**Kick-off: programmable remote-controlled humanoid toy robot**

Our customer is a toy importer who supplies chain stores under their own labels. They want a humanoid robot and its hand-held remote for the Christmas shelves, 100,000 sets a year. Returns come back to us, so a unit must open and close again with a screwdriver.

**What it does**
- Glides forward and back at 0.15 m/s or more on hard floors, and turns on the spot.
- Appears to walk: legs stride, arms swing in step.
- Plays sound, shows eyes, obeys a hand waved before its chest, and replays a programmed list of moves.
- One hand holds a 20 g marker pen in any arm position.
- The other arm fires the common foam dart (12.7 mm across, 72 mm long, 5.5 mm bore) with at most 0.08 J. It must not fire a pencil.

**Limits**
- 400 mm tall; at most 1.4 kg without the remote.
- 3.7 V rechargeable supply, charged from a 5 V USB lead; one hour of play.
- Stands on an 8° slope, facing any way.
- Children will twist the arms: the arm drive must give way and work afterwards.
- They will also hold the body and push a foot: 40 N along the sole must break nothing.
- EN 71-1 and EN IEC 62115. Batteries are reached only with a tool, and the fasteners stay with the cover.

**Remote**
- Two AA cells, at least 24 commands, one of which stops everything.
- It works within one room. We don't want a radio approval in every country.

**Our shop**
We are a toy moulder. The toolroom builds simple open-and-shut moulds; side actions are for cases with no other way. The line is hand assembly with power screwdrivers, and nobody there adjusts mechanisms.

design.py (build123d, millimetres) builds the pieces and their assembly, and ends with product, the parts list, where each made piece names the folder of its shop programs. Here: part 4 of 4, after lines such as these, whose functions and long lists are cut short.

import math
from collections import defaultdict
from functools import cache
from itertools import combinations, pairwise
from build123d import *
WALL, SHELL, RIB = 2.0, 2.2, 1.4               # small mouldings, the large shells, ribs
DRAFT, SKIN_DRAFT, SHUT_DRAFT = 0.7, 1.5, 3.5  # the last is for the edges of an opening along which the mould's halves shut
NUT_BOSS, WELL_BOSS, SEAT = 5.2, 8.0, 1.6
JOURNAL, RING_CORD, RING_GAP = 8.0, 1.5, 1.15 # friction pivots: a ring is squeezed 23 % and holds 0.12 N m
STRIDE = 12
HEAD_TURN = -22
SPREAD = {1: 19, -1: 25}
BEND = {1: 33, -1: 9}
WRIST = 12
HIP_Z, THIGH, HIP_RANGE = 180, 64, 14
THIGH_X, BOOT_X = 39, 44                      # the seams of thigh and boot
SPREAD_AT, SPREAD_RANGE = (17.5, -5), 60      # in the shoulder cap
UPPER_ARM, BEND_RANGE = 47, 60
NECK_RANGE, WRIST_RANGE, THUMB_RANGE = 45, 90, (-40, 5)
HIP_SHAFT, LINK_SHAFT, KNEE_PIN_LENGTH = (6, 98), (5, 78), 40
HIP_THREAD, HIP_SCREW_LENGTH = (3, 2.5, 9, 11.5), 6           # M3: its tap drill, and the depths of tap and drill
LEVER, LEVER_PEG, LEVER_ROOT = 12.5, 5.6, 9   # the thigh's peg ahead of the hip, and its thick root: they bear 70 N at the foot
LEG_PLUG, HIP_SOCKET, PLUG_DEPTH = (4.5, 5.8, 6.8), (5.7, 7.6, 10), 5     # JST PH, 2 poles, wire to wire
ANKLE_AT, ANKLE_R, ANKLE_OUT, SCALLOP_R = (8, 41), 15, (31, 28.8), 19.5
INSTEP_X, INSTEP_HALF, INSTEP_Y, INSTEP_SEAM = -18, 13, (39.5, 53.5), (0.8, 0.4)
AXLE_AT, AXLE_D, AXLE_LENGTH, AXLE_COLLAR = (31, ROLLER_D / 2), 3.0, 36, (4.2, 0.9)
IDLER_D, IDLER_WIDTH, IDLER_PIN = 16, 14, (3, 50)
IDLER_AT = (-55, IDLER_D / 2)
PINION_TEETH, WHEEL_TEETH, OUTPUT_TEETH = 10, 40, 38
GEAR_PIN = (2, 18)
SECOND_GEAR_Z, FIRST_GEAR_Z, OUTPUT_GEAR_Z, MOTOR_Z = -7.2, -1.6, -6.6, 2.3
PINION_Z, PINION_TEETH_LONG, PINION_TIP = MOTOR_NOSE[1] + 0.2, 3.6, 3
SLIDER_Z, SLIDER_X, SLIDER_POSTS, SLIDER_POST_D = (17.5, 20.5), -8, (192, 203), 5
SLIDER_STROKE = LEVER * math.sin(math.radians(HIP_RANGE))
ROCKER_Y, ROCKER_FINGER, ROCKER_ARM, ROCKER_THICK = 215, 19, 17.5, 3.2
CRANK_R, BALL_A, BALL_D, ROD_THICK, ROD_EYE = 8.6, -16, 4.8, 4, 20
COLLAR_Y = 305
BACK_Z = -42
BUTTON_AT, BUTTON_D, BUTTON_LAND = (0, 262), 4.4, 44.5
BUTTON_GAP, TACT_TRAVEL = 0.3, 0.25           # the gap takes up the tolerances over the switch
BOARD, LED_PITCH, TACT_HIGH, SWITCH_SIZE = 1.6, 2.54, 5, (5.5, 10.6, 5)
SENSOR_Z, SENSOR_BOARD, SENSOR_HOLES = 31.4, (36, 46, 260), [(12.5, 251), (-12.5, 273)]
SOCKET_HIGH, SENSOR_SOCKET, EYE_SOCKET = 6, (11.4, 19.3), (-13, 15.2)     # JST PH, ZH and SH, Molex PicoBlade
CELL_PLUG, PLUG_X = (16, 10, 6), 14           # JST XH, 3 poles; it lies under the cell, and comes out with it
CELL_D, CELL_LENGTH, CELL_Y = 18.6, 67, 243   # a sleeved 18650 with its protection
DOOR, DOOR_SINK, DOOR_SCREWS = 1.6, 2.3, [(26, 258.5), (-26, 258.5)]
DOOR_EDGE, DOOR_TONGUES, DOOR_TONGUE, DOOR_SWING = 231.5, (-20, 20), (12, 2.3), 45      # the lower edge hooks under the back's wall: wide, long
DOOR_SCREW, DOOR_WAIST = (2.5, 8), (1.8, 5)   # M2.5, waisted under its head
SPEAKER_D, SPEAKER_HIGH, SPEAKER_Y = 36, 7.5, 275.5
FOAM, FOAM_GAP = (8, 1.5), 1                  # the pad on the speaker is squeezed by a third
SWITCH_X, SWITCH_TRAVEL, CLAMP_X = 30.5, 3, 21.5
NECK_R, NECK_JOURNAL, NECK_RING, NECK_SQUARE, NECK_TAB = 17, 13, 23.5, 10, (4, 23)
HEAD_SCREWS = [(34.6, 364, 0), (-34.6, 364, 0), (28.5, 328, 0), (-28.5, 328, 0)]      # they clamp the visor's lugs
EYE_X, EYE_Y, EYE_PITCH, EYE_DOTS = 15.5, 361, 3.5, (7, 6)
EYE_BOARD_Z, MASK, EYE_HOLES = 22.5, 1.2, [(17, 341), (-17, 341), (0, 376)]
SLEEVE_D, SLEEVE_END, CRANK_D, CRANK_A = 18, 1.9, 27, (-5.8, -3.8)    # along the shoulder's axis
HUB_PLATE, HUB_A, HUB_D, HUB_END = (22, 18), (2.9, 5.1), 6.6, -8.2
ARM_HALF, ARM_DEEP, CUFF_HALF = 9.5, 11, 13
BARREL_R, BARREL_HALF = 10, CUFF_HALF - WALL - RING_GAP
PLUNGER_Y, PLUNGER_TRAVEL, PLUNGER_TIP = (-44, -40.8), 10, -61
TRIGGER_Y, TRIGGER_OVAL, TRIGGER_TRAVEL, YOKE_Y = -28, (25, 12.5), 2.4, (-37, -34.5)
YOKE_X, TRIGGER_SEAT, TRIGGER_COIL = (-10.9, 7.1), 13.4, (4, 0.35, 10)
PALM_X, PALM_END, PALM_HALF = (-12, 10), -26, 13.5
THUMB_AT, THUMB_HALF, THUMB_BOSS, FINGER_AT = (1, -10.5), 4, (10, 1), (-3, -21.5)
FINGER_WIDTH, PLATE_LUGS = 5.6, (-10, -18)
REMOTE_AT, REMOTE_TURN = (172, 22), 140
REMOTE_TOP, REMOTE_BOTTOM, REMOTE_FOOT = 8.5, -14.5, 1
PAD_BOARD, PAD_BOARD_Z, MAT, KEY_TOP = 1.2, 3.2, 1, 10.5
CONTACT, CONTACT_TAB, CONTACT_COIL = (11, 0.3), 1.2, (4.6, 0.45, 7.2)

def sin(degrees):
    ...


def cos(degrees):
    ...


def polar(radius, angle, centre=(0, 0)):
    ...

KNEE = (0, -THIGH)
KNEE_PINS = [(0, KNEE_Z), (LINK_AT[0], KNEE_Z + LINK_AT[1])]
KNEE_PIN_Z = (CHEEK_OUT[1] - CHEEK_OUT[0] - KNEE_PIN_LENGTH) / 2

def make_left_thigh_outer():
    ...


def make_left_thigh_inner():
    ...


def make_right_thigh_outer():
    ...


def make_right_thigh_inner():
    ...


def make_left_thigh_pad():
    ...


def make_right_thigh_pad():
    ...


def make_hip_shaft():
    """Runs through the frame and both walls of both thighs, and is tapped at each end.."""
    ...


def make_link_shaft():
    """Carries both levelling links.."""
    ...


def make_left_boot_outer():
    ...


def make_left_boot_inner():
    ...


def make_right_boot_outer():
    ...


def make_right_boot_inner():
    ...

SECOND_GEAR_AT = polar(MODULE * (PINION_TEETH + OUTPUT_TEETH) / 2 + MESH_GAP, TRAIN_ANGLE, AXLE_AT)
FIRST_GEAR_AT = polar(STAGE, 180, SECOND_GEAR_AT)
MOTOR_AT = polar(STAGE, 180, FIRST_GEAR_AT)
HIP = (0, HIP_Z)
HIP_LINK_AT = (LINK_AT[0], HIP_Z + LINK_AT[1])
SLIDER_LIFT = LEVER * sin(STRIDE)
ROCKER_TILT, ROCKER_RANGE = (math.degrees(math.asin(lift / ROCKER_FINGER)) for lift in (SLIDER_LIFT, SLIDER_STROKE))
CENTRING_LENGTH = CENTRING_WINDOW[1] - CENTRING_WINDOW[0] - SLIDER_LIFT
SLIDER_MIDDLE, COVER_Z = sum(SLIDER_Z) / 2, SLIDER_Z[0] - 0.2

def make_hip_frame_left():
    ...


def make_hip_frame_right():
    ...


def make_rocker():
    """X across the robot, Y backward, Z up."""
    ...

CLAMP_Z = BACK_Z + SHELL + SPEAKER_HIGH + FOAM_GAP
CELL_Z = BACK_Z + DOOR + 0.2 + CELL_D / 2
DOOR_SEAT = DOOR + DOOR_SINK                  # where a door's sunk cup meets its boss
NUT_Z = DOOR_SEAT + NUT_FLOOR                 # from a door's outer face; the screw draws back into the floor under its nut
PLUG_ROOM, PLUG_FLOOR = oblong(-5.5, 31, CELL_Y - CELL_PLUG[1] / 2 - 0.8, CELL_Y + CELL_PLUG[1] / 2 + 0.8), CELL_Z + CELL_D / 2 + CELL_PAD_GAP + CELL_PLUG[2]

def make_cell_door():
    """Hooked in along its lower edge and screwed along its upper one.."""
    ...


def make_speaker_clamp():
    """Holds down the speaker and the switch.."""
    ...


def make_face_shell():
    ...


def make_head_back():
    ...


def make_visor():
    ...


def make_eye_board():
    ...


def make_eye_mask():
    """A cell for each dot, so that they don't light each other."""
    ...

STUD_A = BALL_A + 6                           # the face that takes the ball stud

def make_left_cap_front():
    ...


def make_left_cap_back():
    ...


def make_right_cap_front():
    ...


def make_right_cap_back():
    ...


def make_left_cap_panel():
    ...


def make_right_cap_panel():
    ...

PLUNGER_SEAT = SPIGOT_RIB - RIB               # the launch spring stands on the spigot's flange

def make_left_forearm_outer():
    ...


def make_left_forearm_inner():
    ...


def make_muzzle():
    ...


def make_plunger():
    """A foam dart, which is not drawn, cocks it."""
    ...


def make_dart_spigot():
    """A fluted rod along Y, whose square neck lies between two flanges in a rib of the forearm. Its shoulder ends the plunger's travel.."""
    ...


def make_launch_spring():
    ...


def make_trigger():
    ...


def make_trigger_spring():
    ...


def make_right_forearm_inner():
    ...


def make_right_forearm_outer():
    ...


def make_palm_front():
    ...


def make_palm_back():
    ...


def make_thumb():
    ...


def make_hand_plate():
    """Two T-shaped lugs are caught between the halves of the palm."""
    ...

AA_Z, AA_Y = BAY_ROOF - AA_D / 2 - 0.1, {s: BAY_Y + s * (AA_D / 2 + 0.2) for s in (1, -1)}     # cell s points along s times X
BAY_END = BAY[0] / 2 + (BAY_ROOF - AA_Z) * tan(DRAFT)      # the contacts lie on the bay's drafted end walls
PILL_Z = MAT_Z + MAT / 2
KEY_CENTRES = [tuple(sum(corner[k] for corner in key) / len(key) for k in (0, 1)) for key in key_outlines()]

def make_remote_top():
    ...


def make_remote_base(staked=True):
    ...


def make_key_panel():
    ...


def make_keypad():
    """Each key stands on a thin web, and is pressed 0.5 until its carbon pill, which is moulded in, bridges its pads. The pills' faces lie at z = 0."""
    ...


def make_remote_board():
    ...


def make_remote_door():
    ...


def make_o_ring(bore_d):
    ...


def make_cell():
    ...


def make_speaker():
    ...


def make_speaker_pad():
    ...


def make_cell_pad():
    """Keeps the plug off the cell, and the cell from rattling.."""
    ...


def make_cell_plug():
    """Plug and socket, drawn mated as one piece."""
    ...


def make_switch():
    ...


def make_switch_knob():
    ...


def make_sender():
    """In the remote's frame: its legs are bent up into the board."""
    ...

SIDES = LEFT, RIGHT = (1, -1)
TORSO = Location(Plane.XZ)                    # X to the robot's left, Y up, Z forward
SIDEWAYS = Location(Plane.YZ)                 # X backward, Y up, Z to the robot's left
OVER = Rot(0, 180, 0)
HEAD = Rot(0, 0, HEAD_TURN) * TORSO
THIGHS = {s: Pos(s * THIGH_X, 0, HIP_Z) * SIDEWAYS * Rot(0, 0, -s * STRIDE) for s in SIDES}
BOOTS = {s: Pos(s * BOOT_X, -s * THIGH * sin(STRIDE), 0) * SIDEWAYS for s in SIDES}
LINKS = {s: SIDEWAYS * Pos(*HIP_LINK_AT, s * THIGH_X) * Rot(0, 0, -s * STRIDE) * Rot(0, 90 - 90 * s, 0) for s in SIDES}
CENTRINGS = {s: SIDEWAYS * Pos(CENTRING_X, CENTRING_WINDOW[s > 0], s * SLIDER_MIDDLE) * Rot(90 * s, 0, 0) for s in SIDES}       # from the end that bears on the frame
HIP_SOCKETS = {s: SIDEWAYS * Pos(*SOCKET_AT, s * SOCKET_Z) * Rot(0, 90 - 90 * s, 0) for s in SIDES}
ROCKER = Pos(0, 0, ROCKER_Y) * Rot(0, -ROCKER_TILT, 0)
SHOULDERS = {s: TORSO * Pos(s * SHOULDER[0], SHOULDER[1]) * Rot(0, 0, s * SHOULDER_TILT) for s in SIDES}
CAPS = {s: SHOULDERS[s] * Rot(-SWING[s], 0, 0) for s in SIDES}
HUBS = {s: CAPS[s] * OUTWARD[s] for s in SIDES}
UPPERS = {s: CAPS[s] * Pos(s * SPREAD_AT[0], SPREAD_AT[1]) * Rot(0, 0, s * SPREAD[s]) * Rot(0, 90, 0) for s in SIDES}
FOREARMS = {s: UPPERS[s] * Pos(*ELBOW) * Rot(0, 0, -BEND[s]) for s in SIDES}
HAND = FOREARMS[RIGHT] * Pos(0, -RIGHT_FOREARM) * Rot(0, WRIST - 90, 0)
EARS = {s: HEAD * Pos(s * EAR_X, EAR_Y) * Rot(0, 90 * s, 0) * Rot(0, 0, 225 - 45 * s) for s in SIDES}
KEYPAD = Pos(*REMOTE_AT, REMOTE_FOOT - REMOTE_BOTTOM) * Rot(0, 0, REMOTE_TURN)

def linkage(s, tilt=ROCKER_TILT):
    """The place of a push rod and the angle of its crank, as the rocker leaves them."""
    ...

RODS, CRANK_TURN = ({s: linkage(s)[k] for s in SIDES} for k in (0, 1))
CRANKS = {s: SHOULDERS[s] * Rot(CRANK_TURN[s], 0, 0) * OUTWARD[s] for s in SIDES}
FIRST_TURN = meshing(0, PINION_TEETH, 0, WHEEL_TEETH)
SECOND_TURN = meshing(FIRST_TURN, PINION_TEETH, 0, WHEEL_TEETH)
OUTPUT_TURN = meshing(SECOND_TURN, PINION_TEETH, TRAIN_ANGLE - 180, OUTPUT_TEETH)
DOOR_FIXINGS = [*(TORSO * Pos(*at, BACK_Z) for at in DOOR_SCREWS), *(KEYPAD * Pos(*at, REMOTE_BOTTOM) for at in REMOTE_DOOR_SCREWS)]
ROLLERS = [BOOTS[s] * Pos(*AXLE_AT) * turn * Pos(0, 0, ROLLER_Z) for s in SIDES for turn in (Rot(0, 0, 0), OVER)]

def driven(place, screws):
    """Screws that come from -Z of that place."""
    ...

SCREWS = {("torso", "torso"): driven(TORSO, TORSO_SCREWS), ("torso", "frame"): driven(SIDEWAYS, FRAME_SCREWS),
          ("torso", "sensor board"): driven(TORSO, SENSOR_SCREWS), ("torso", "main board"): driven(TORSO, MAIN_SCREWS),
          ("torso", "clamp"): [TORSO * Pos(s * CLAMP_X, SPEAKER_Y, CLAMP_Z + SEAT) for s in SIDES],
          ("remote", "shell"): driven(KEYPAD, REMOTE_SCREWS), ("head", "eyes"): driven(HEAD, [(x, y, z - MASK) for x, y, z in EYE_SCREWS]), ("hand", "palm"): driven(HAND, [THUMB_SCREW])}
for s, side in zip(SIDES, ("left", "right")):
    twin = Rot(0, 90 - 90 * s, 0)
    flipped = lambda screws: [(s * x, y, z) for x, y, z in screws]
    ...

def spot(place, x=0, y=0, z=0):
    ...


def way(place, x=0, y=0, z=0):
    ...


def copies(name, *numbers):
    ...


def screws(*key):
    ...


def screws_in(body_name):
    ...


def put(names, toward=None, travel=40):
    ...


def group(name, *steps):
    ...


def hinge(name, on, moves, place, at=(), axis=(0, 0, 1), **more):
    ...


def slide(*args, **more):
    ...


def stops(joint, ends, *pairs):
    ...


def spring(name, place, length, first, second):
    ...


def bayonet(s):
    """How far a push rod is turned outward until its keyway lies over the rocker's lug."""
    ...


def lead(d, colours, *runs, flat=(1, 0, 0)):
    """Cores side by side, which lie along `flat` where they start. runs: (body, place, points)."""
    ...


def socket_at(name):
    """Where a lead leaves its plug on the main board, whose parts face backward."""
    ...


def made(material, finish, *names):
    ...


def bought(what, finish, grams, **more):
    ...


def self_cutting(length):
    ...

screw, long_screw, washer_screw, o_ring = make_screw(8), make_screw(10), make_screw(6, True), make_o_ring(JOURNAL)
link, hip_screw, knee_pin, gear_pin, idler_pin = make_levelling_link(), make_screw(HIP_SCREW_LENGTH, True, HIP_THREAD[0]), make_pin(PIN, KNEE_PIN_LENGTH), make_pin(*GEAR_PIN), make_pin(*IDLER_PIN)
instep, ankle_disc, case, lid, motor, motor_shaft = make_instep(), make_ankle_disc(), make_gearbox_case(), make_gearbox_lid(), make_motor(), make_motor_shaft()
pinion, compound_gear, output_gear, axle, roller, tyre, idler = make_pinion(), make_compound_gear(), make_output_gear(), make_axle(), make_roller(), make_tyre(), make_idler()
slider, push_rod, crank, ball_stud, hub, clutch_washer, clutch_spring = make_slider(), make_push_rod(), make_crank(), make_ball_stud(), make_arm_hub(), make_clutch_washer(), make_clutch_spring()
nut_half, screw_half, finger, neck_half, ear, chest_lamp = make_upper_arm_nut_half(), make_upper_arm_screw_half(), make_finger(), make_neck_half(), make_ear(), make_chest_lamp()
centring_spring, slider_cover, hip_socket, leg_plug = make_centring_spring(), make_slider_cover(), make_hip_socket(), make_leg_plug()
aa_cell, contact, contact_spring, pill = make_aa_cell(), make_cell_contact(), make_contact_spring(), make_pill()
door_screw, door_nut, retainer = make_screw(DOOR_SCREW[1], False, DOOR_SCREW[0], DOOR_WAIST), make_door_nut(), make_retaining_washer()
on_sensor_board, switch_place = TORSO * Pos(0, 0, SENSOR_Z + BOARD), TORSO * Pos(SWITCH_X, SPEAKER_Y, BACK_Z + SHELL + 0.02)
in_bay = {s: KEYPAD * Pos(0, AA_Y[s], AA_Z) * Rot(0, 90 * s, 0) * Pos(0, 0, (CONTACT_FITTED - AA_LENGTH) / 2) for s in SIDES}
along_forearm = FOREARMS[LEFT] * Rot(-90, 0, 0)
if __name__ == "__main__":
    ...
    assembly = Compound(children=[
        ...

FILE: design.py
        TORSO * Pos(-CELL_LENGTH / 2, CELL_Y, CELL_Z) * Rot(0, 90, 0) * make_cell(),  # Cell-1
        TORSO * Pos(0, 0, BACK_Z) * make_cell_door(),  # Cell door-1
        TORSO * Pos(0, SPEAKER_Y, BACK_Z + SHELL + 0.02) * make_speaker(),  # Speaker-1
        TORSO * Pos(0, SPEAKER_Y, CLAMP_Z - FOAM_GAP) * make_speaker_pad(),  # Speaker pad-1
        TORSO * Pos(PLUG_X, CELL_Y, PLUG_FLOOR) * OVER * make_cell_plug(),  # Cell plug-1
        TORSO * Pos(PLUG_X, CELL_Y, PLUG_FLOOR - CELL_PLUG[2]) * OVER * make_cell_pad(),  # Cell pad-1
        TORSO * Pos(0, SPEAKER_Y, CLAMP_Z) * make_speaker_clamp(),  # Speaker clamp-1
        switch_place * make_switch(),  # Switch-1
        switch_place * Pos(0, SWITCH_TRAVEL / 2) * make_switch_knob(),  # Switch knob-1

        *[HEAD * Rot(0, 90 * s, 0) * neck_half for s in SIDES],  # Neck half
        Pos(0, 0, COLLAR_Y - 1.6) * make_o_ring(NECK_RING),  # Neck ring-1
        HEAD * make_face_shell(),  # Face shell-1
        HEAD * make_head_back(),  # Head back-1
        HEAD * make_visor(),  # Visor-1
        HEAD * Pos(0, 0, EYE_BOARD_Z + BOARD) * make_eye_mask(),  # Eye mask-1
        HEAD * Pos(0, EYE_Y, EYE_BOARD_Z) * make_eye_board(),  # Eye board-1
        *[EARS[s] * ear for s in SIDES],  # Ear

        SIDEWAYS * make_hip_frame_left(),  # Hip frame left-1
        SIDEWAYS * make_hip_frame_right(),  # Hip frame right-1
        *[SIDEWAYS * Pos(0, s * SLIDER_LIFT, min(s * z for z in SLIDER_Z)) * slider for s in SIDES],  # Slider
        ROCKER * make_rocker(),  # Rocker-1
        *[CENTRINGS[s] * centring_spring for s in SIDES],  # Centring spring
        *[SIDEWAYS * Pos(0, 0, min(s * COVER_Z, s * (COVER_Z - SEAT))) * slider_cover for s in SIDES],  # Slider cover
        *[HIP_SOCKETS[s] * hip_socket for s in SIDES],  # Hip socket
        *[HIP_SOCKETS[s] * Pos(0, 0, HIP_SOCKET[2] - PLUG_DEPTH) * leg_plug for s in SIDES],  # Leg plug
        *[RODS[s] * push_rod for s in SIDES],  # Push rod
        *[CRANKS[s] * crank for s in SIDES],  # Crank
        *[CRANKS[s] * Pos(CRANK_R, 0, STUD_A) * OVER * ball_stud for s in SIDES],  # Ball stud
        *[HUBS[s] * hub for s in SIDES],  # Arm hub
        *[HUBS[s] * Pos(0, 0, SLEEVE_END) * clutch_washer for s in SIDES],  # Clutch washer
        *[HUBS[s] * Pos(0, 0, HUB_END) * clutch_spring for s in SIDES],  # Clutch spring

        CAPS[LEFT] * make_left_cap_front(),  # Left cap front-1
        CAPS[LEFT] * make_left_cap_back(),  # Left cap back-1
        CAPS[LEFT] * make_left_cap_panel(),  # Left cap panel-1
        CAPS[RIGHT] * make_right_cap_front(),  # Right cap front-1
        CAPS[RIGHT] * make_right_cap_back(),  # Right cap back-1
        CAPS[RIGHT] * make_right_cap_panel(),  # Right cap panel-1
        *[UPPERS[s] * nut_half for s in SIDES],  # Upper arm nut half
        *[UPPERS[s] * screw_half for s in SIDES],  # Upper arm screw half
        *[UPPERS[s] * Pos(u * (ARM_DEEP + RING_GAP / 2), 0) * Rot(0, 90, 0) * o_ring for s in SIDES for u in SIDES],  # Shoulder ring
        *[FOREARMS[s] * Pos(0, 0, u * (BARREL_HALF + RING_GAP / 2)) * o_ring for s in SIDES for u in SIDES],  # Elbow ring
        FOREARMS[LEFT] * make_left_forearm_outer(),  # Left forearm outer-1
        FOREARMS[LEFT] * make_left_forearm_inner(),  # Left forearm inner-1
        FOREARMS[LEFT] * make_muzzle(),  # Muzzle-1
        FOREARMS[LEFT] * make_dart_spigot(),  # Dart spigot-1
        along_forearm * make_plunger(),  # Plunger-1
        along_forearm * Pos(0, 0, PLUNGER_Y[1]) * make_launch_spring(),  # Launch spring-1
        FOREARMS[LEFT] * make_trigger(),  # Trigger-1
        FOREARMS[LEFT] * Pos(YOKE_X[1], sum(YOKE_Y) / 2) * Rot(0, 90, 0) * make_trigger_spring(),  # Trigger spring-1
        FOREARMS[RIGHT] * make_right_forearm_inner(),  # Right forearm inner-1
        FOREARMS[RIGHT] * make_right_forearm_outer(),  # Right forearm outer-1
        HAND * Pos(0, -RING_GAP / 2) * Rot(90, 0, 0) * o_ring,  # Wrist ring-1
        HAND * make_palm_front(),  # Palm front-1
        HAND * make_palm_back(),  # Palm back-1
        HAND * make_hand_plate(),  # Hand plate-1
        HAND * Pos(*THUMB_AT) * make_thumb(),  # Thumb-1
        HAND * Pos(*THUMB_AT, THUMB_HALF + RING_GAP / 2) * o_ring,  # Thumb ring-1
        *[HAND * Pos(*FINGER_AT, k * FINGER_WIDTH) * finger for k in range(-2, 2)],  # Finger

        THIGHS[LEFT] * make_left_thigh_outer(),  # Left thigh outer-1
        THIGHS[LEFT] * make_left_thigh_inner(),  # Left thigh inner-1
        THIGHS[LEFT] * make_left_thigh_pad(),  # Left thigh pad-1
        THIGHS[RIGHT] * make_right_thigh_outer(),  # Right thigh outer-1
        THIGHS[RIGHT] * make_right_thigh_inner(),  # Right thigh inner-1
        THIGHS[RIGHT] * make_right_thigh_pad(),  # Right thigh pad-1
        *[LINKS[s] * link for s in SIDES],  # Levelling link
        SIDEWAYS * Pos(*HIP) * make_hip_shaft(),  # Hip shaft-1
        SIDEWAYS * Pos(*HIP_LINK_AT) * make_link_shaft(),  # Link shaft-1
        *[SIDEWAYS * Pos(*HIP) * Rot(0, 90 - 90 * s, 0) * Pos(0, 0, HIP_SHAFT[1] / 2) * hip_screw for s in SIDES],  # Hip screw
        *[BOOTS[s] * Pos(*at) * Rot(0, 90 - 90 * s, 0) * Pos(0, 0, KNEE_PIN_Z) * knee_pin for s in SIDES for at in KNEE_PINS],  # Knee pin
        BOOTS[LEFT] * make_left_boot_outer(),  # Left boot outer-1
        BOOTS[LEFT] * make_left_boot_inner(),  # Left boot inner-1
        BOOTS[RIGHT] * make_right_boot_outer(),  # Right boot outer-1
        BOOTS[RIGHT] * make_right_boot_inner(),  # Right boot inner-1
        *[BOOTS[s] * Pos(INSTEP_X, 0) * Rot(0, -90, 0) * instep for s in SIDES],  # Instep
        *[BOOTS[s] * Pos(*ANKLE_AT) * Rot(0, 90 - 90 * s, 0) * Pos(0, 0, ANKLE_OUT[1]) * ankle_disc for s in SIDES],  # Ankle disc
        *[BOOTS[s] * case for s in SIDES],  # Gearbox case
        *[BOOTS[s] * lid for s in SIDES],  # Gearbox lid
        *[BOOTS[s] * Pos(*MOTOR_AT, MOTOR_Z) * motor for s in SIDES],  # Motor
        *[BOOTS[s] * Pos(*MOTOR_AT, MOTOR_Z) * motor_shaft for s in SIDES],  # Motor shaft
        *[BOOTS[s] * Pos(*MOTOR_AT, MOTOR_Z + PINION_Z) * pinion for s in SIDES],  # Pinion
        *[BOOTS[s] * Pos(*at, z) * Rot(0, 0, turn) * compound_gear for s in SIDES for at, z, turn in ((FIRST_GEAR_AT, FIRST_GEAR_Z, FIRST_TURN), (SECOND_GEAR_AT, SECOND_GEAR_Z, SECOND_TURN))],  # Compound gear
        *[BOOTS[s] * Pos(*at, -GEAR_PIN[1] / 2) * gear_pin for s in SIDES for at in (FIRST_GEAR_AT, SECOND_GEAR_AT)],  # Gear pin
        *[BOOTS[s] * Pos(*AXLE_AT, OUTPUT_GEAR_Z) * Rot(0, 0, OUTPUT_TURN) * output_gear for s in SIDES],  # Output gear
        *[BOOTS[s] * Pos(*AXLE_AT) * axle for s in SIDES],  # Axle
        *[place * roller for place in ROLLERS],  # Roller
        *[place * tyre for place in ROLLERS],  # Tyre
        *[BOOTS[s] * Pos(*IDLER_AT) * idler for s in SIDES],  # Idler
        *[BOOTS[s] * Pos(*IDLER_AT, -IDLER_PIN[1] / 2) * idler_pin for s in SIDES],  # Idler pin

        KEYPAD * make_remote_top(),  # Remote top-1
        KEYPAD * make_remote_base(),  # Remote base-1
        KEYPAD * make_key_panel(),  # Key panel-1
        KEYPAD * Pos(0, 0, PILL_Z) * make_keypad(),  # Keypad-1
        *[KEYPAD * Pos(*at, PILL_Z) * pill for at in KEY_CENTRES],  # Carbon pill
        KEYPAD * Pos(0, 0, PAD_BOARD_Z) * make_remote_board(),  # Remote board-1
        KEYPAD * make_sender(),  # Sender-1
        KEYPAD * Pos(0, 0, REMOTE_BOTTOM) * make_remote_door(),  # Remote door-1
        *[KEYPAD * Pos(u * BAY_END, AA_Y[s], AA_Z) * Rot(0, -u * DRAFT, 0) * Pos((s - u) * CONTACT[1] / 2, 0) * Rot(0, 0, 90 + 90 * s) * SIDEWAYS * contact for u in SIDES for s in SIDES],  # Cell contact
        *[in_bay[s] * OVER * contact_spring for s in SIDES],  # Contact spring
        *[in_bay[s] * aa_cell for s in SIDES],  # AA cell

        *[place * screw for places in SCREWS.values() for place in places],  # Screw
        *[place * long_screw for place in driven(HEAD, HEAD_SCREWS)],  # Head screw
        *[place * Pos(0, 0, DOOR_SINK) * OVER * door_screw for place in DOOR_FIXINGS],  # Door screw
        *[place * Pos(0, 0, NUT_Z) * Rot(0, 0, 30) * door_nut for place in DOOR_FIXINGS],  # Door nut
        *[place * Pos(0, 0, DOOR_SEAT + 0.08) * retainer for place in DOOR_FIXINGS],  # Retaining washer
        *[HUBS[s] * Pos(0, 0, HUB_END) * OVER * washer_screw for s in SIDES],  # Clutch screw
        *[EARS[s] * Pos(0, 0, -SHELL - 0.1) * OVER * washer_screw for s in SIDES],  # Ear screw
    ])

    WHITE, GREY, BLACK, BLUE, NATURAL = "white plastic", "#4a4c50 plastic", "black plastic", "#2a9be0 plastic", "#ecebe2 plastic"
    PAIR = ("red", "black")
    UP, DOWN, FRONT, BEHIND = [0, 0, 1], [0, 0, -1], [0, -1, 0], [0, 1, 0]
    MOTOR, TACT, SLIDE_SWITCH = "DC motor size 130, 3.7 V 9000 rpm, 1.2 A stalled, with a knurled shaft and a 100 nF capacitor", "tact switch 6 x 6 x 5, 50 mA", "slide switch 10.6 x 5.5 x 5 with solder tags, 0.5 A"
    WASHER_SCREW = bought("washer-head thread-forming screw 2.6 x 6", "zinc steel", 0.6, material="steel", threads=self_cutting(6))
    pieces = {
        **made("ABS", WHITE, "Chest", "Back", "Button", "Cell door", "Speaker clamp", "Neck half", "Face shell", "Head back", "Ear", "Hip frame left", "Hip frame right",
               "Left cap front", "Left cap back", "Right cap front", "Right cap back", "Upper arm nut half", "Upper arm screw half",
               "Left forearm outer", "Left forearm inner", "Right forearm inner", "Right forearm outer", "Hand plate",
               "Left thigh outer", "Left thigh inner", "Right thigh outer", "Right thigh inner", "Left boot outer", "Left boot inner", "Right boot outer", "Right boot inner",
               "Remote top", "Remote base", "Remote door"),
        **made("ABS", GREY, "Left flank", "Right flank", "Muzzle", "Dart spigot", "Trigger", "Palm front", "Palm back", "Thumb", "Finger", "Left thigh pad", "Right thigh pad", "Ankle disc"),
        **made("ABS", "#26272b plastic", "Hexagon", "Buckle", "Eye mask", "Light shield", "Key panel"),
        **made("ABS", BLUE, "Left cap panel", "Right cap panel"),
        **made("PC", "translucent #5cbcf0 plastic", "Instep"), **made("PC", "smoked translucent #26272b plastic", "Visor", "Sensor window"),
        **made("acetal (POM)", NATURAL, "Slider", "Slider cover", "Rocker", "Push rod", "Crank", "Arm hub", "Plunger", "Levelling link", "Gearbox case", "Gearbox lid", "Pinion", "Compound gear", "Output gear"),
        **made("acetal (POM)", BLACK, "Roller", "Idler"),
        **made("TPE", "black rubber", "Tyre"), **made("silicone", "#1f8fe0 rubber", "Keypad"), **made("rubber NBR", "black rubber", "Clutch washer"),
        **made("cold-heading steel C10C", "zinc steel", "Hip shaft", "Link shaft", "Axle"), **made("phosphor bronze", "nickel", "Cell contact"),
        **made("stainless steel 304", "stainless steel", "Centring spring", "Clutch spring", "Launch spring", "Trigger spring"),
        **made("spring steel", "nickel", "Contact spring"),
        **made("FR4", "green", "Main board", "Sensor board", "Remote board"), **made("FR4", "black", "Eye board"),
        "Screw": {"bought": "TAPPING 2.6x8"}, "Head screw": {"bought": "TAPPING 2.6x10"}, "Clutch screw": WASHER_SCREW, "Ear screw": WASHER_SCREW,
        "Ball stud": bought("ball stud 4.8 with a 2.6 x 6 thread-forming shank", "nickel", 1, material="steel", threads=self_cutting(6)),
        "Hip screw": bought("washer-head screw M3 x 6, with a nylon locking patch", "zinc steel", 0.7, material="steel",
                            threads=[{"male": True, "d": HIP_THREAD[0], "pitch": 0.5, "from": [0, 0, 0], "to": [0, 0, -HIP_SCREW_LENGTH]}]),
        "Door screw": bought("captive pan-head screw M2.5 x 8, waisted to 1.8 over 5", "zinc steel", 0.4, material="steel",
                             threads=[{"male": True, "d": DOOR_SCREW[0], "pitch": 0.45, "from": [0, 0, -DOOR_WAIST[1]], "to": [0, 0, -DOOR_SCREW[1]]}]),
        "Retaining washer": bought("nylon screw-retaining washer for M2.5, 5 x 2 x 0.5", NATURAL, 0.01, material="PA6", flexible=True),
        "Door nut": {"bought": "ISO4032 M2.5"}, "Carbon pill": bought("conductive carbon-silicone pill 4 x 0.5", "black rubber", 0.01, material="silicone"),
        "Knee pin": {"bought": f"ISO2338 4x{KNEE_PIN_LENGTH}"}, "Gear pin": {"bought": "ISO2338 %dx%d" % GEAR_PIN}, "Idler pin": {"bought": "ISO2338 %dx%d" % IDLER_PIN},
        "Neck ring": {"bought": f"ORING {NECK_RING}x{RING_CORD}"}, **{f"{name} ring": {"bought": f"ORING 8x{RING_CORD}"} for name in ("Shoulder", "Elbow", "Wrist", "Thumb")},
        "Motor": bought(MOTOR, "zinc steel", 16), "Motor shaft": bought(MOTOR, "steel", 1), "AA cell": {"bought": "CELL AA"},
        "Cell": bought("lithium-ion pack 3.7 V 2000 mAh, one 18650 with protection, thermistor and plug", "blue plastic", 47),
        "Cell plug": bought("keyed wire-to-wire plug and socket JST XH, 3 poles at 2.5 mm, 3 A", WHITE, 0.9),
        "Hip socket": bought("keyed wire-to-wire socket for a JST PH plug, 2 poles, 2 A", WHITE, 0.3), "Leg plug": bought("keyed plug JST PH, 2 poles, 2 A", WHITE, 0.15),
        "Speaker pad": bought("self-adhesive foam pad 8 x 1.5", "black foam", 0.02, material="foam"),
        "Cell pad": bought("self-adhesive foam pad 16 x 10 x 3", "black foam", 0.05, material="foam"),
        "Speaker": bought("speaker 36 mm, 8 ohm 0.5 W", "steel", 12),
        "Switch": bought(SLIDE_SWITCH, "steel", 0.8), "Switch knob": bought(SLIDE_SWITCH, BLACK, 0.1),
        "Tact switch": bought(TACT, BLACK, 0.2), "Tact plunger": bought(TACT, BLACK, 0.05),
        "Charging jack": bought("upright DC jack 3.5 x 1.35, 5 V 1 A", BLACK, 0.8),
        "Gesture lamp": bought("infrared LED 3 mm, 940 nm, 20 mA 0.03 W, on a 9 mm spacer", "#e4e6ea plastic", 0.3),
        "Sender": bought("infrared LED 5 mm, 940 nm 100 mA, legs bent", "#33343a plastic", 0.3),
    }
    pieces["Hip shaft"]["threads"] = [{"male": False, "d": HIP_THREAD[0], "pitch": 0.5, "from": [0, 0, s * HIP_SHAFT[1] / 2], "to": [0, 0, s * (HIP_SHAFT[1] / 2 - HIP_THREAD[2])]} for s in SIDES]
    pieces["Back"]["set"] = pieces["Remote base"]["set"] = True

    neck_range, wrist_range = [-NECK_RANGE - HEAD_TURN, NECK_RANGE - HEAD_TURN], [-WRIST_RANGE - WRIST, WRIST_RANGE - WRIST]
    hip_range, counter_range = [-HIP_RANGE - STRIDE, HIP_RANGE - STRIDE], [STRIDE - HIP_RANGE, STRIDE + HIP_RANGE]
    pills = copies("Carbon pill", *range(1, len(KEY_CENTRES) + 1))
    bodies = {
        "left boot": [],                      # it stands on the floor, and the body swings over it
        "torso": [*(f"{name}-1" for name in ("Chest", "Back", "Sensor window", "Hexagon", "Buckle", "Left flank", "Right flank", "Sensor board", "Tact switch", "Charging jack", "Main board", "Cell", "Cell door",
                                             "Cell plug", "Cell pad", "Speaker", "Speaker pad", "Speaker clamp", "Switch", "Hip frame left", "Hip frame right", "Hip shaft", "Link shaft", "Light shield")),
                  *(f"{name}-{n}" for name in ("Gesture lamp", "Hip screw", "Centring spring", "Slider cover", "Hip socket", "Leg plug", "Door screw", "Door nut", "Retaining washer") for n in (1, 2)), *screws_in("torso")],
        "head": ["Neck half-1", "Neck half-2", "Neck ring-1", "Face shell-1", "Head back-1", "Visor-1", "Eye mask-1", "Eye board-1", *copies("Ear", 1, 2), *copies("Ear screw", 1, 2),
                 *copies("Head screw", 1, 2, 3, 4), *screws_in("head")],
        "remote": [*(f"{name}-1" for name in ("Remote top", "Remote base", "Key panel", "Keypad", "Remote board", "Sender", "Remote door")), *copies("Cell contact", 1, 2, 3, 4),
                   *copies("Contact spring", 1, 2), *copies("AA cell", 1, 2), *(f"{name}-{n}" for name in ("Door screw", "Door nut", "Retaining washer") for n in (3, 4)), *pills, *screws_in("remote")],
        "button": ["Button-1"], "tact": ["Tact plunger-1"], "switch": ["Switch knob-1"], "rocker": ["Rocker-1"], "plunger": ["Plunger-1"], "trigger": ["Trigger-1"], "thumb": ["Thumb-1"],
        "left forearm": ["Left forearm outer-1", "Left forearm inner-1", "Muzzle-1", "Dart spigot-1", "Launch spring-1", "Trigger spring-1", *screws_in("left forearm")],
        "right forearm": ["Right forearm inner-1", "Right forearm outer-1", *screws_in("right forearm")],
        "hand": ["Palm front-1", "Palm back-1", "Hand plate-1", "Wrist ring-1", "Thumb ring-1", *copies("Finger", 1, 2, 3, 4), *screws_in("hand")],
    }
    joins = [[name, "Chest-1", "glue"] for name in ("Sensor window-1", "Hexagon-1", "Buckle-1", "Left flank-1", "Right flank-1")]
    joins += [["Speaker pad-1", "Speaker-1", "glue"], ["Cell pad-1", "Cell plug-1", "glue"], ["Hip shaft-1", "Hip frame right-1", "press"], ["Link shaft-1", "Hip frame right-1", "press"]]
    joins += [[name, "Sensor board-1", "solder"] for name in ("Tact switch-1", "Charging jack-1", *copies("Gesture lamp", 1, 2))]
    joins += [[name, "Remote board-1", "solder"] for name in ("Sender-1", *copies("Cell contact", 1, 2, 3, 4))]
    joins += [["Contact spring-1", "Cell contact-3", "solder"], ["Contact spring-2", "Cell contact-2", "solder"]]
    for nut, shell in zip(copies("Door nut", 1, 2, 3, 4), ("Back-1", "Back-1", "Remote base-1", "Remote base-1")):
        joins += [[nut, shell, "press"], [shell, nut, "stake"]]
    joins += [["Keypad-1", name, "overmould"] for name in pills]

    joints = [hinge("left knee", "left boot", "left thigh", THIGHS[LEFT], KNEE, range=counter_range), hinge("left hip", "left thigh", "torso", THIGHS[LEFT], range=hip_range),
              hinge("right hip", "torso", "right thigh", THIGHS[RIGHT], axis=(0, 0, -1), range=counter_range),
              hinge("right knee", "right thigh", "right boot", THIGHS[RIGHT], KNEE, (0, 0, -1), range=hip_range),
              hinge("neck", "torso", "head", Pos(0, 0, COLLAR_Y), range=neck_range, holds_by=["Neck ring-1", "Chest-1"]),
              hinge("rocker", "torso", "rocker", ROCKER, axis=(0, 1, 0), range=[ROCKER_TILT - ROCKER_RANGE, ROCKER_TILT + ROCKER_RANGE]),
              slide("remote", "left boot", "remote", Pos(*REMOTE_AT), axis=BEHIND, range=[0, 150], loose=True),
              slide("button", "torso", "button", TORSO, (*BUTTON_AT, BUTTON_LAND), (0, 0, -1), range=[0, BUTTON_GAP + TACT_TRAVEL]),
              slide("tact", "torso", "tact", on_sensor_board, (*BUTTON_AT, TACT_HIGH), (0, 0, -1), range=[0, TACT_TRAVEL]),
              slide("switch", "torso", "switch", switch_place, (), (0, 1, 0), range=[-SWITCH_TRAVEL, 0], holds_by=["Switch knob-1", "Switch-1"])]
    ends = [*stops("neck", neck_range, ("Neck half-1", "Chest-1"), ("Neck half-2", "Chest-1")), *stops("switch", [-SWITCH_TRAVEL, 0], ("Switch knob-1", "Switch-1")),
            *stops("button", [0], ("Button-1", "Chest-1")), *stops("tact", [TACT_TRAVEL], ("Tact plunger-1", "Tact switch-1")),
            *stops("left hip", hip_range, ("Left thigh inner-1", "Hip frame left-1"))]
    loops, couples, springs, drives, leads, legs, arms = [], [], [], [], [], [], []

    for s, n, side in ((LEFT, 1, "left"), (RIGHT, 2, "right")):
        Side, pair, out, inward = side.title(), (2 * n - 1, 2 * n), [s, 0, 0], [-s, 0, 0]
        thigh, boot, cap, upper, forearm = (f"{side} {name}" for name in ("thigh", "boot", "cap", "upper arm", "forearm"))
        first_gear, second_gear = copies("Compound gear", *pair)
        bodies |= {
            thigh: [f"{Side} thigh outer-1", f"{Side} thigh inner-1", f"{Side} thigh pad-1", *screws_in(thigh)], f"{side} link": [f"Levelling link-{n}"],
            boot: [f"{Side} boot outer-1", f"{Side} boot inner-1", *(f"{name}-{n}" for name in ("Instep", "Ankle disc", "Gearbox case", "Gearbox lid", "Motor", "Idler pin")),
                   *copies("Knee pin", *pair), *copies("Gear pin", *pair), *screws_in(boot)],
            f"{side} rollers": [f"Axle-{n}", f"Output gear-{n}", *copies("Roller", *pair), *copies("Tyre", *pair)], f"{side} idler": [f"Idler-{n}"],
            f"{side} second gear": [second_gear], f"{side} first gear": [first_gear], f"{side} rotor": [f"Motor shaft-{n}", f"Pinion-{n}"],
            f"{side} slider": [f"Slider-{n}"], f"{side} rod": [f"Push rod-{n}"], f"{side} crank": [f"Crank-{n}", f"Ball stud-{n}"],
            cap: [*(f"{Side} cap {name}-1" for name in ("front", "back", "panel")), *(f"{name}-{n}" for name in ("Arm hub", "Clutch washer", "Clutch spring", "Clutch screw")), *screws_in(cap)],
            upper: [f"Upper arm nut half-{n}", f"Upper arm screw half-{n}", *copies("Shoulder ring", *pair), *copies("Elbow ring", *pair), *screws_in(upper)],
        }
        joins += [[f"{Side} thigh pad-1", f"{Side} thigh outer-1", "glue"], [f"Ankle disc-{n}", f"{Side} boot outer-1", "glue"], [f"{Side} cap panel-1", f"{Side} cap front-1", "glue"],
                  [f"Pinion-{n}", f"Motor shaft-{n}", "press"], [f"Output gear-{n}", f"Axle-{n}", "press"],
                  [f"Hip socket-{n}", f"Hip frame {side}-1", "press"], [f"Leg plug-{n}", f"Hip socket-{n}", "press"]]
        joins += [join for k in pair for join in ([f"Roller-{k}", f"Axle-{n}", "press"], [f"Tyre-{k}", f"Roller-{k}", "press"])]      # a tyre is stretched on

        spread_range, bend_range = [-SPREAD[s], SPREAD_RANGE - SPREAD[s]], [-BEND[s], BEND_RANGE - BEND[s]]
        forearm_top = "Left forearm outer-1" if s == LEFT else "Right forearm inner-1"
        joints += [
            hinge(f"{side} link", "torso", f"{side} link", LINKS[s], range=counter_range),
            hinge(f"{side} drive", boot, f"{side} rollers", BOOTS[s], AXLE_AT), hinge(f"{side} idler", boot, f"{side} idler", BOOTS[s], IDLER_AT),
            *(hinge(f"{side} {name}", boot, f"{side} {name}", BOOTS[s], at) for name, at in (("second gear", SECOND_GEAR_AT), ("first gear", FIRST_GEAR_AT), ("rotor", MOTOR_AT))),
            slide(f"{side} slider", "torso", f"{side} slider", SIDEWAYS, (SLIDER_X, sum(SLIDER_POSTS) / 2, s * ROCKER_FINGER), (0, 1, 0),
                  range=[k * SLIDER_STROKE - s * SLIDER_LIFT for k in (-1, 1)]),
            hinge(f"{side} rod", "rocker", f"{side} rod", ROCKER, (s * ROCKER_ARM, CRANK_R), (0, 1, 0)),
            hinge(f"{side} swing", "torso", f"{side} crank", SHOULDERS[s], axis=(-1, 0, 0), range=sorted(CRANK_TURN[s] - linkage(s, k * ROCKER_RANGE)[1] for k in (1, -1))),
            hinge(f"{side} shoulder", f"{side} crank", cap, SHOULDERS[s], axis=(-1, 0, 0), holds_by=[f"Clutch washer-{n}", f"Crank-{n}"], after={f"{side} spread": 30 - SPREAD[s]}),
            hinge(f"{side} spread", cap, upper, UPPERS[s], axis=(-s, 0, 0), range=spread_range, holds_by=[f"Shoulder ring-{pair[0]}", f"{Side} cap back-1"]),
            hinge(f"{side} elbow", upper, forearm, FOREARMS[s], axis=(0, 0, -1), range=bend_range, holds_by=[f"Elbow ring-{pair[0]}", forearm_top])]
        ends += stops(f"{side} spread", spread_range, *((f"Upper arm {half} half-{n}", f"{Side} cap front-1") for half in ("screw", "nut")[::s]))
        ends += stops(f"{side} elbow", bend_range, (forearm_top, f"Upper arm nut half-{n}"))
        loops += [{"between": [f"{side} link", boot], "at": spot(LINKS[s], *KNEE), "axis": out},
                  {"between": [f"{side} slider", thigh], "type": "slot", "at": spot(THIGHS[s], -LEVER, 0, s * (ROCKER_FINGER - THIGH_X)), "axis": out, "along": BEHIND},
                  {"between": [f"{side} slider", "rocker"], "type": "slot", "at": spot(ROCKER, s * ROCKER_FINGER, SLIDER_X), "axis": BEHIND, "along": out},
                  {"between": [f"{side} rod", f"{side} crank"], "type": "slot", "at": spot(CRANKS[s], CRANK_R, 0, BALL_A), "axis": out, "along": BEHIND}]      # a ball that slides along a round eye
        couples += [{"follows": f"{side} second gear", "drive": f"{side} drive", "ratio": -OUTPUT_TEETH / PINION_TEETH, "between": [second_gear, f"Output gear-{n}"]},
                    {"follows": f"{side} first gear", "drive": f"{side} second gear", "ratio": -WHEEL_TEETH / PINION_TEETH, "between": [first_gear, second_gear]},
                    {"follows": f"{side} rotor", "drive": f"{side} first gear", "ratio": -WHEEL_TEETH / PINION_TEETH, "between": [f"Pinion-{n}", first_gear]}]
        springs += [spring(f"Centring spring-{n}", CENTRINGS[s], CENTRING_LENGTH, "torso", f"{side} slider") | {"window": True},
                    spring(f"Clutch spring-{n}", HUBS[s] * Pos(0, 0, HUB_END), SLEEVE_END - WALL - HUB_END, cap, f"{side} crank")]
        # 130 motor at 3.7 V: 9000 rpm, 0.6 mN m running and 3.3 stalled, through 60.8 to 1 at 73 %
        drives.append({"joint": f"{side} drive", "by": [f"Motor-{n}", f"Motor shaft-{n}"], "rated": 0.027, "peak": 0.15, "speed": 890})
        leads.extend(lead(1, PAIR, ("torso", TORSO, socket_at(side), (s * 6, 234.6, 12.2), (s * 7.5, 229, 10.7), (s * 9, 221, 12.6), (s * 9, 210, 13), (s * 7.5, 194, 12), (s * 3.4, 181, 8.5), (s * 3.6, 173.5, 5.4)),
                          ("torso", HIP_SOCKETS[s], (0, 0.5, -5), (0, 0, 0))))
        slack = [(*polar(7, a, (-15, -47)), s * z) for a, z in ((0, 1.6), (-60, 1.5), (-120, 1), (180, 0), (120, -1), (60, -1.5), (5, -1.6))]      # so that the plug can be drawn out to its socket
        leads.extend(lead(1, PAIR, ("torso", HIP_SOCKETS[s], (0, 0, HIP_SOCKET[2] - PLUG_DEPTH + LEG_PLUG[2])),
                          (thigh, THIGHS[s], (-5.6, -11.2, -s * 9), (-6, -13, -s * 3), (-7, -19, 0), (-8, -34, s * 1.2), *slack, (-8.5, -62, 0), (-6, -83, 0)),
                          (boot, BOOTS[s], (-3, 86, 0), (0, 58, 0), (-14, 39, 0), (MOTOR_AT[0] - 9.7, 30.5, 0), (MOTOR_AT[0] - 9.7, 22, -4), (MOTOR_AT[0] - 9.2, MOTOR_AT[1], -12), (MOTOR_AT[0] - 8.6, MOTOR_AT[1], -21))))

        lid_side, case_side = [1, 0, 0], [-1, 0, 0]
        legs += [
            group(f"{side} axle", put(f"Axle-{n}"), put(f"Output gear-{n}", case_side)),
            *(group(f"roller {k}", put(f"Roller-{k}"), put(f"Tyre-{k}", toward, 12)) for k, toward in zip(pair, (lid_side, case_side))),
            group(f"{side} motor", put([f"Motor-{n}", f"Motor shaft-{n}"]), put(f"Pinion-{n}", lid_side, 12)),
            group(f"{side} gearbox", put(f"Gearbox case-{n}"), put(f"@{side} motor", lid_side), put(copies("Gear pin", *pair), lid_side), put(f"@{side} axle", lid_side),
                  put(second_gear, lid_side), put(first_gear, lid_side), put(f"Gearbox lid-{n}", lid_side), put(screws(boot, "gearbox"), case_side),
                  put(f"@roller {pair[0]}", lid_side), put(f"@roller {pair[1]}", case_side)),
            group(f"{side} leg", put(f"{Side} boot inner-1"), put(f"@{side} gearbox", out, 70), put([f"Idler pin-{n}", *copies("Knee pin", *pair)], out, 60), put(f"Idler-{n}", out),
                  put(f"Instep-{n}", out), put(f"{Side} thigh inner-1", out, 70), put(f"Levelling link-{n}", out, 50), put(f"{Side} thigh outer-1", out, 50),
                  put(f"{Side} boot outer-1", out, 50), put(screws(boot, "shell") + screws_in(thigh), inward, 50), put(f"Ankle disc-{n}", out, 15)),
            group(f"{side} slider", put(f"Slider-{n}"), put(f"Centring spring-{n}", inward, 15)),
            group(f"{side} frame", put(f"Hip frame {side}-1"), put(f"Hip socket-{n}", out, 20), put(f"@{side} slider", inward), put(f"Slider cover-{n}", inward), put(screws("torso", f"{side} slider"), inward))]

        top, under, ahead, astern, tip, root = (way(p, z=z) for p in (UPPERS[s], CAPS[s], HUBS[s]) for z in (1, -1))
        arms += [
            group(f"{side} upper arm", put(f"Upper arm screw half-{n}"), put(f"Elbow ring-{pair[1]}", top), put(f"@{forearm}", top, 50), put(f"Elbow ring-{pair[0]}", top),
                  put(f"Upper arm nut half-{n}", top), put(screws_in(upper), under), put(f"Shoulder ring-{pair[0]}", astern, 12), put(f"Shoulder ring-{pair[1]}", ahead, 12)),
            group(f"{side} clutch", put(f"Arm hub-{n}"), put(f"Clutch washer-{n}", root), put(f"Crank-{n}", root), put(f"Clutch spring-{n}", root), put([f"Clutch screw-{n}", f"Ball stud-{n}"], root)),
            group(f"{side} arm", put(f"{Side} cap back-1"), put(f"@{side} clutch", ahead), put(f"@{side} upper arm", ahead, 60), put(f"{Side} cap front-1", ahead), put(screws_in(cap), astern),
                  put(f"{Side} cap panel-1", ahead, 15))]

    joints += [hinge("wrist", "right forearm", "hand", HAND, axis=(0, 1, 0), range=wrist_range, holds_by=["Wrist ring-1", "Right forearm inner-1"]),
               hinge("thumb", "hand", "thumb", HAND, THUMB_AT, range=list(THUMB_RANGE), holds_by=["Thumb ring-1", "Thumb-1"]),
               slide("trigger", "left forearm", "trigger", FOREARMS[LEFT], (0, sum(YOKE_Y) / 2), (1, 0, 0), range=[0, TRIGGER_TRAVEL]),
               slide("plunger", "left forearm", "plunger", FOREARMS[LEFT], (0, PLUNGER_Y[0]), (0, 1, 0), range=[0, PLUNGER_TRAVEL], after={"trigger": TRIGGER_TRAVEL})]
    ends += [*stops("wrist", wrist_range, ("Palm front-1", "Right forearm outer-1"), ("Palm back-1", "Right forearm outer-1")), *stops("thumb", THUMB_RANGE, ("Thumb-1", "Palm front-1")),
             *stops("trigger", [0, TRIGGER_TRAVEL], ("Trigger-1", "Left forearm inner-1")), *stops("plunger", [0, PLUNGER_TRAVEL], ("Plunger-1", "Left forearm inner-1"), ("Plunger-1", "Dart spigot-1"))]
    springs += [spring("Launch spring-1", along_forearm * Pos(0, 0, PLUNGER_Y[1]), PLUNGER_SEAT - PLUNGER_Y[1], "plunger", "left forearm"),
                spring("Trigger spring-1", FOREARMS[LEFT] * Pos(YOKE_X[1], sum(YOKE_Y) / 2) * Rot(0, 90, 0), TRIGGER_SEAT - YOKE_X[1], "trigger", "left forearm")]

    (eye_x, eye_y), (sensor_x, sensor_y) = EYE_SOCKET, SENSOR_SOCKET
    cell_cores, plug_z, plug_half = ("red", "black", "yellow"), PLUG_FLOOR - CELL_PLUG[2] / 2, CELL_PLUG[0] / 2
    # The leads to cell, switch and speaker lie in loops, so that they are plugged in with the back 50 away
    cell_loop = [(4 - 8 * cos(a), CELL_Y + a / 75, 8 * sin(a)) for a in range(0, 480, 60)]
    service_loop = lambda s: [(s * (8 + a / 65), 268 - 9 * cos(a), 9 * sin(a) - 3) for a in range(0, 420, 60)]
    leads += [*lead(1.2, cell_cores, ("torso", TORSO, (30.5, CELL_Y, CELL_Z + CELL_D / 2), (27, CELL_Y, plug_z - 1.1), (PLUG_X + plug_half, CELL_Y, plug_z)), flat=UP),
              *lead(1.2, cell_cores, ("torso", TORSO, (PLUG_X - plug_half, CELL_Y, plug_z), (1.3, CELL_Y, plug_z + 2.2), (-1.6, CELL_Y, -8.5), *cell_loop, (13, 249, 7), (21, 249, 10), socket_at("cell")), flat=UP),
              *lead(0.9, PAIR, ("torso", TORSO, (SWITCH_X, SPEAKER_Y - 4.5, BACK_Z + SHELL + SWITCH_SIZE[2]), (28, 268.5, -27), (17, 262, -19), (9, 259.3, -11), *service_loop(1), (18, 259.3, 5), (22.3, 260, 11),
                                socket_at("switch"))),
              *lead(0.9, PAIR, ("torso", TORSO, (-5, SPEAKER_Y - 7, CLAMP_Z - FOAM_GAP), (-6, 266, -25), (-7, 260.5, -14), *service_loop(-1), (-18, 260, 5), (-22.3, 262.3, 11), socket_at("speaker"))),
              *lead(0.9, (*PAIR, *["white"] * 5), ("torso", TORSO, (sensor_x, SENSOR_BOARD[2] + sensor_y + 2, SENSOR_Z + 3), (sensor_x, 285.2, 33.2), (10.8, 289, 28.2), (6.3, 290, 20.5), (0.3, 289.5, 12),
                                                (-4.5, 285.5, 8), (-6.8, 280.8, 10.5), socket_at("sensors"))),
              *lead(0.9, (*PAIR, "white", "white"), ("torso", TORSO, socket_at("eyes"), (10, 281, 10), (4, 289, 2), (0, 299, 0)),
                    ("head", HEAD, (0, 311, 0), (0, 327, -2), (-5, 350, -4), (-11, 372, 4), (eye_x, 381.5, 9), (eye_x, 385.3, 15), (eye_x, 382.8, 20), (eye_x, EYE_Y + eye_y + 2, EYE_BOARD_Z - 1.5)))]

    (launcher_top, launcher_under), (wrist_top, wrist_under), (palm_top, palm_under), (face, nape) = ((way(p, z=1), way(p, z=-1)) for p in (FOREARMS[LEFT], FOREARMS[RIGHT], HAND, HEAD))
    order = [
        *legs,
        group("rocker", put("Rocker-1"), *(put(f"Push rod-{n}", BEHIND, 15) | {"turn": {"at": spot(RODS[s]), "axis": [0, s, 0], "angle": bayonet(s)}} for s, n in ((LEFT, 1), (RIGHT, 2)))),
        group("hips", put("@right frame"), put(["Hip shaft-1", "Link shaft-1"], [1, 0, 0], 70), put("@rocker", [1, 0, 0], 70), put("@left frame", [1, 0, 0], 60), put(screws("torso", "frame"), [-1, 0, 0], 50),
              *(step for s, n, side in ((LEFT, 1, "left"), (RIGHT, 2, "right")) for step in (
                  put(f"Leg plug-{n}", [s, 0, 0], 20), put(f"@{side} leg", [s, 0, 0], 60), put(f"Hip screw-{n}", [s, 0, 0], 20), put(f"{side.title()} thigh pad-1", [s, 0, 0], 20)))),
        group("trigger", put("Trigger-1"), put("Trigger spring-1", way(FOREARMS[LEFT], x=1), 15)),
        group("launcher", put("Dart spigot-1"), *(put(name, way(FOREARMS[LEFT], y=-1), 50) for name in ("Launch spring-1", "Plunger-1", "Muzzle-1"))),
        group("left forearm", put("Left forearm inner-1"), put("@trigger", launcher_top), put("@launcher", launcher_top, 50),
              put("Left forearm outer-1", launcher_top), put(screws_in("left forearm"), launcher_under)),
        group("hand", put("Palm back-1"), *(put(name, palm_top) for name in ("Hand plate-1", *copies("Finger", 1, 2, 3, 4), "Thumb-1", "Thumb ring-1", "Palm front-1")),
              put(screws_in("hand"), palm_under), put("Wrist ring-1", way(HAND, y=1), 12)),
        group("right forearm", put("Right forearm outer-1"), put("@hand", wrist_top, 50), put("Right forearm inner-1", wrist_top), put(screws_in("right forearm"), wrist_under)),
        *arms,
        group("neck", put("Neck half-1"), put("Neck half-2", way(HEAD, x=-1)), put("Neck ring-1", UP, 25)),
        group("visor", put("Visor-1"), put("Eye mask-1", nape), put("Eye board-1", nape), put(screws_in("head"), nape)),
        *(group(f"ear {n}", put(f"Ear-{n}"), put(f"Ear screw-{n}", way(EARS[s], z=-1), 15)) for s, n in ((LEFT, 1), (RIGHT, 2))),
        group("head", put("Face shell-1"), put("@visor", nape, 60), put("@ear 1", nape), put("@ear 2", nape), put("@neck", nape), put("Head back-1", nape, 50), put(copies("Head screw", 1, 2, 3, 4), nape, 50)),
        group("sensors", put("Sensor board-1"), put(["Tact switch-1", "Tact plunger-1"], FRONT, 15), put(["Charging jack-1", *copies("Gesture lamp", 1, 2)], FRONT, 20),
              put("Light shield-1", FRONT, 20)),
        group("back", put("Back-1"), put(copies("Door nut", 1, 2), FRONT, 60), put("Speaker-1", FRONT, 60), put("Speaker pad-1", FRONT, 60), put(["Switch-1", "Switch knob-1"], FRONT, 60), put("Speaker clamp-1", FRONT, 60), put(screws("torso", "clamp"), FRONT, 60)),
        put("Chest-1"), put(["Hexagon-1", "Buckle-1", "Left flank-1", "Right flank-1"], FRONT, 30), put(["Sensor window-1", "Button-1"], BEHIND, 60), put("@sensors", BEHIND, 60),
        put(screws("torso", "sensor board"), BEHIND, 50), put("Main board-1", BEHIND), put(screws("torso", "main board"), BEHIND),
        *(put(f"@{name}", BEHIND, 150) for name in ("hips", "left arm", "right arm", "head")), put("@back", BEHIND, 70), put(screws("torso", "torso"), BEHIND, 70),
        put("Cell plug-1", BEHIND), put("Cell pad-1", BEHIND), put("Cell-1", BEHIND), put(copies("Retaining washer", 1, 2), BEHIND, 20),
        put("Cell door-1", BEHIND, 20) | {"turn": {"at": spot(TORSO, 0, DOOR_EDGE, BACK_Z), "axis": [-1, 0, 0], "angle": DOOR_SWING}}, put(copies("Door screw", 1, 2), BEHIND, 20),
        group("remote board", put("Remote board-1"), put("Sender-1", DOWN, 15)),
        *(group(f"sprung contact {n}", put(f"Cell contact-{k}"), put(f"Contact spring-{n}", way(KEYPAD, x=s), 10)) for s, n, k in ((1, 1, 3), (-1, 2, 2))),
        group("keypad", put(pills), put("Keypad-1", UP, 10)),
        group("remote", put("Remote base-1"), put(copies("Door nut", 3, 4), UP), put("@remote board", UP), put(copies("Cell contact", 1, 4), DOWN), put("@sprung contact 1", DOWN), put("@sprung contact 2", DOWN),
              put("@keypad", UP), put("Key panel-1", UP), put("Remote top-1", UP), put(screws("remote", "shell"), DOWN), put(copies("AA cell", 1, 2), DOWN),
              put(copies("Retaining washer", 3, 4), DOWN), put("Remote door-1", DOWN), put(copies("Door screw", 3, 4), DOWN)),
        put("@remote", UP),
    ]

    glide = lambda steps: dict.fromkeys(("roll", "remote"), round(steps * 4 * THIGH * sin(STRIDE)))
    product = {
        "name": "EduBot remote-controlled toy robot", "yearly": 100000, "pieces": pieces, "bodies": bodies, "joins": joins, "joints": joints, "stops": ends,
        "loops": loops, "couples": couples, "springs": springs, "drives": drives, "order": order,
        "rolls": {"along": FRONT, "wheels": [["left drive", "Tyre-1"], ["right drive", "Tyre-3"], ["left idler", "Idler-1"], ["right idler", "Idler-2"]]},
        "followers": [{"joint": "tact", "between": ["Tact plunger-1", "Button-1"], "toward": -1}],
        "beside": ["Remote base-1"],            # with all that is in it
        "tools": [{"on": "Finger-2", "at": spot(HAND, 14, PALM_END - 3), "payload_kg": 0.02}],      # a marker pen
        # Rails    VCHARGE  5 V, 0.6 A from the chest jack, through the sensor ribbon and a reverse guard to the TP4056, which charges from 0 to 45 C by the cell's thermistor
        #          VSYS     3.7 V, 1 A running; 2.8 A from a full cell with both motors stalled and sound and eyes on: protected cell, 22 AWG lead with
        #                   JST XH plugs (3 A), a resettable fuse that holds 1.5 A and trips at 3, and the switching MOSFET Q10
        #          +3V0     250 mA from the MCP1700: controller, flash, infrared receiver, gesture lamps and button
        # Motors   1.2 A stalled each, on H-bridges of 4 A MOSFETs, each behind a resettable fuse of its own (F2, F3: holds 0.5 A, trips at 1); no brakes or encoders.
        #          One 26 AWG pair runs from J3 or J4 (2 A) into the hip frame, to its socket. The leg's pair is soldered to the motor before the gearbox is shut,
        #          is laid into the open boot and thigh, and is plugged in as the leg goes on
        # Speaker  0.36 A peak from Q9, on J5 (Molex PicoBlade, 1 A), which takes no other lead
        # Eyes     VSYS, 130 mA, and two signal wires to the TM1640 scan driver: a ribbon from J6 through the neck
        # Sensors  receiver, two lamps and button to the controller's pins: a ribbon from J7
        # Stop     the main switch, on its pair from J2 (JST ZH, which takes no other lead), holds Q10 on: off, it cuts VSYS and so both drives
        # Remote   3 V, 80 mA peak from two AA cells, through contacts soldered into its board and a reverse guard
        # The two controllers' programs, with the stop key and the motors' time-out, are left out
        "cables": leads,
        "show": [{"light": True, "seconds": 0.3},
                 {"move": {"left hip": -2 * STRIDE, **glide(1), "neck": -HEAD_TURN}, "seconds": 0.8},
                 {"move": {"left hip": 0, **glide(2), "left spread": 35 - SPREAD[LEFT], "right spread": 35 - SPREAD[RIGHT]}, "seconds": 0.8},
                 {"move": {"left hip": -STRIDE, **glide(2.5), "neck": 50, "left shoulder": 90, "left elbow": -BEND[LEFT], "right shoulder": 50, "right elbow": 45}, "seconds": 1.2},
                 {"move": {"trigger": TRIGGER_TRAVEL, "wrist": -80, "thumb": -35, "right spread": 55 - SPREAD[RIGHT], "neck": -15}, "seconds": 0.8},
                 {"move": {"trigger": 0, "wrist": 0, "thumb": 0, "left shoulder": 0, "right shoulder": 0, "left elbow": 0, "right elbow": 0, **glide(1)}, "seconds": 1.2},
                 {"move": {"left hip": 0, **glide(0), "neck": 0, "left spread": 0, "right spread": 0}, "seconds": 0.9}],
        "spec": {"grams": 1200,
                 "size": [None, None, 400], "volts": 3.7, "run_hours": 1},
    }
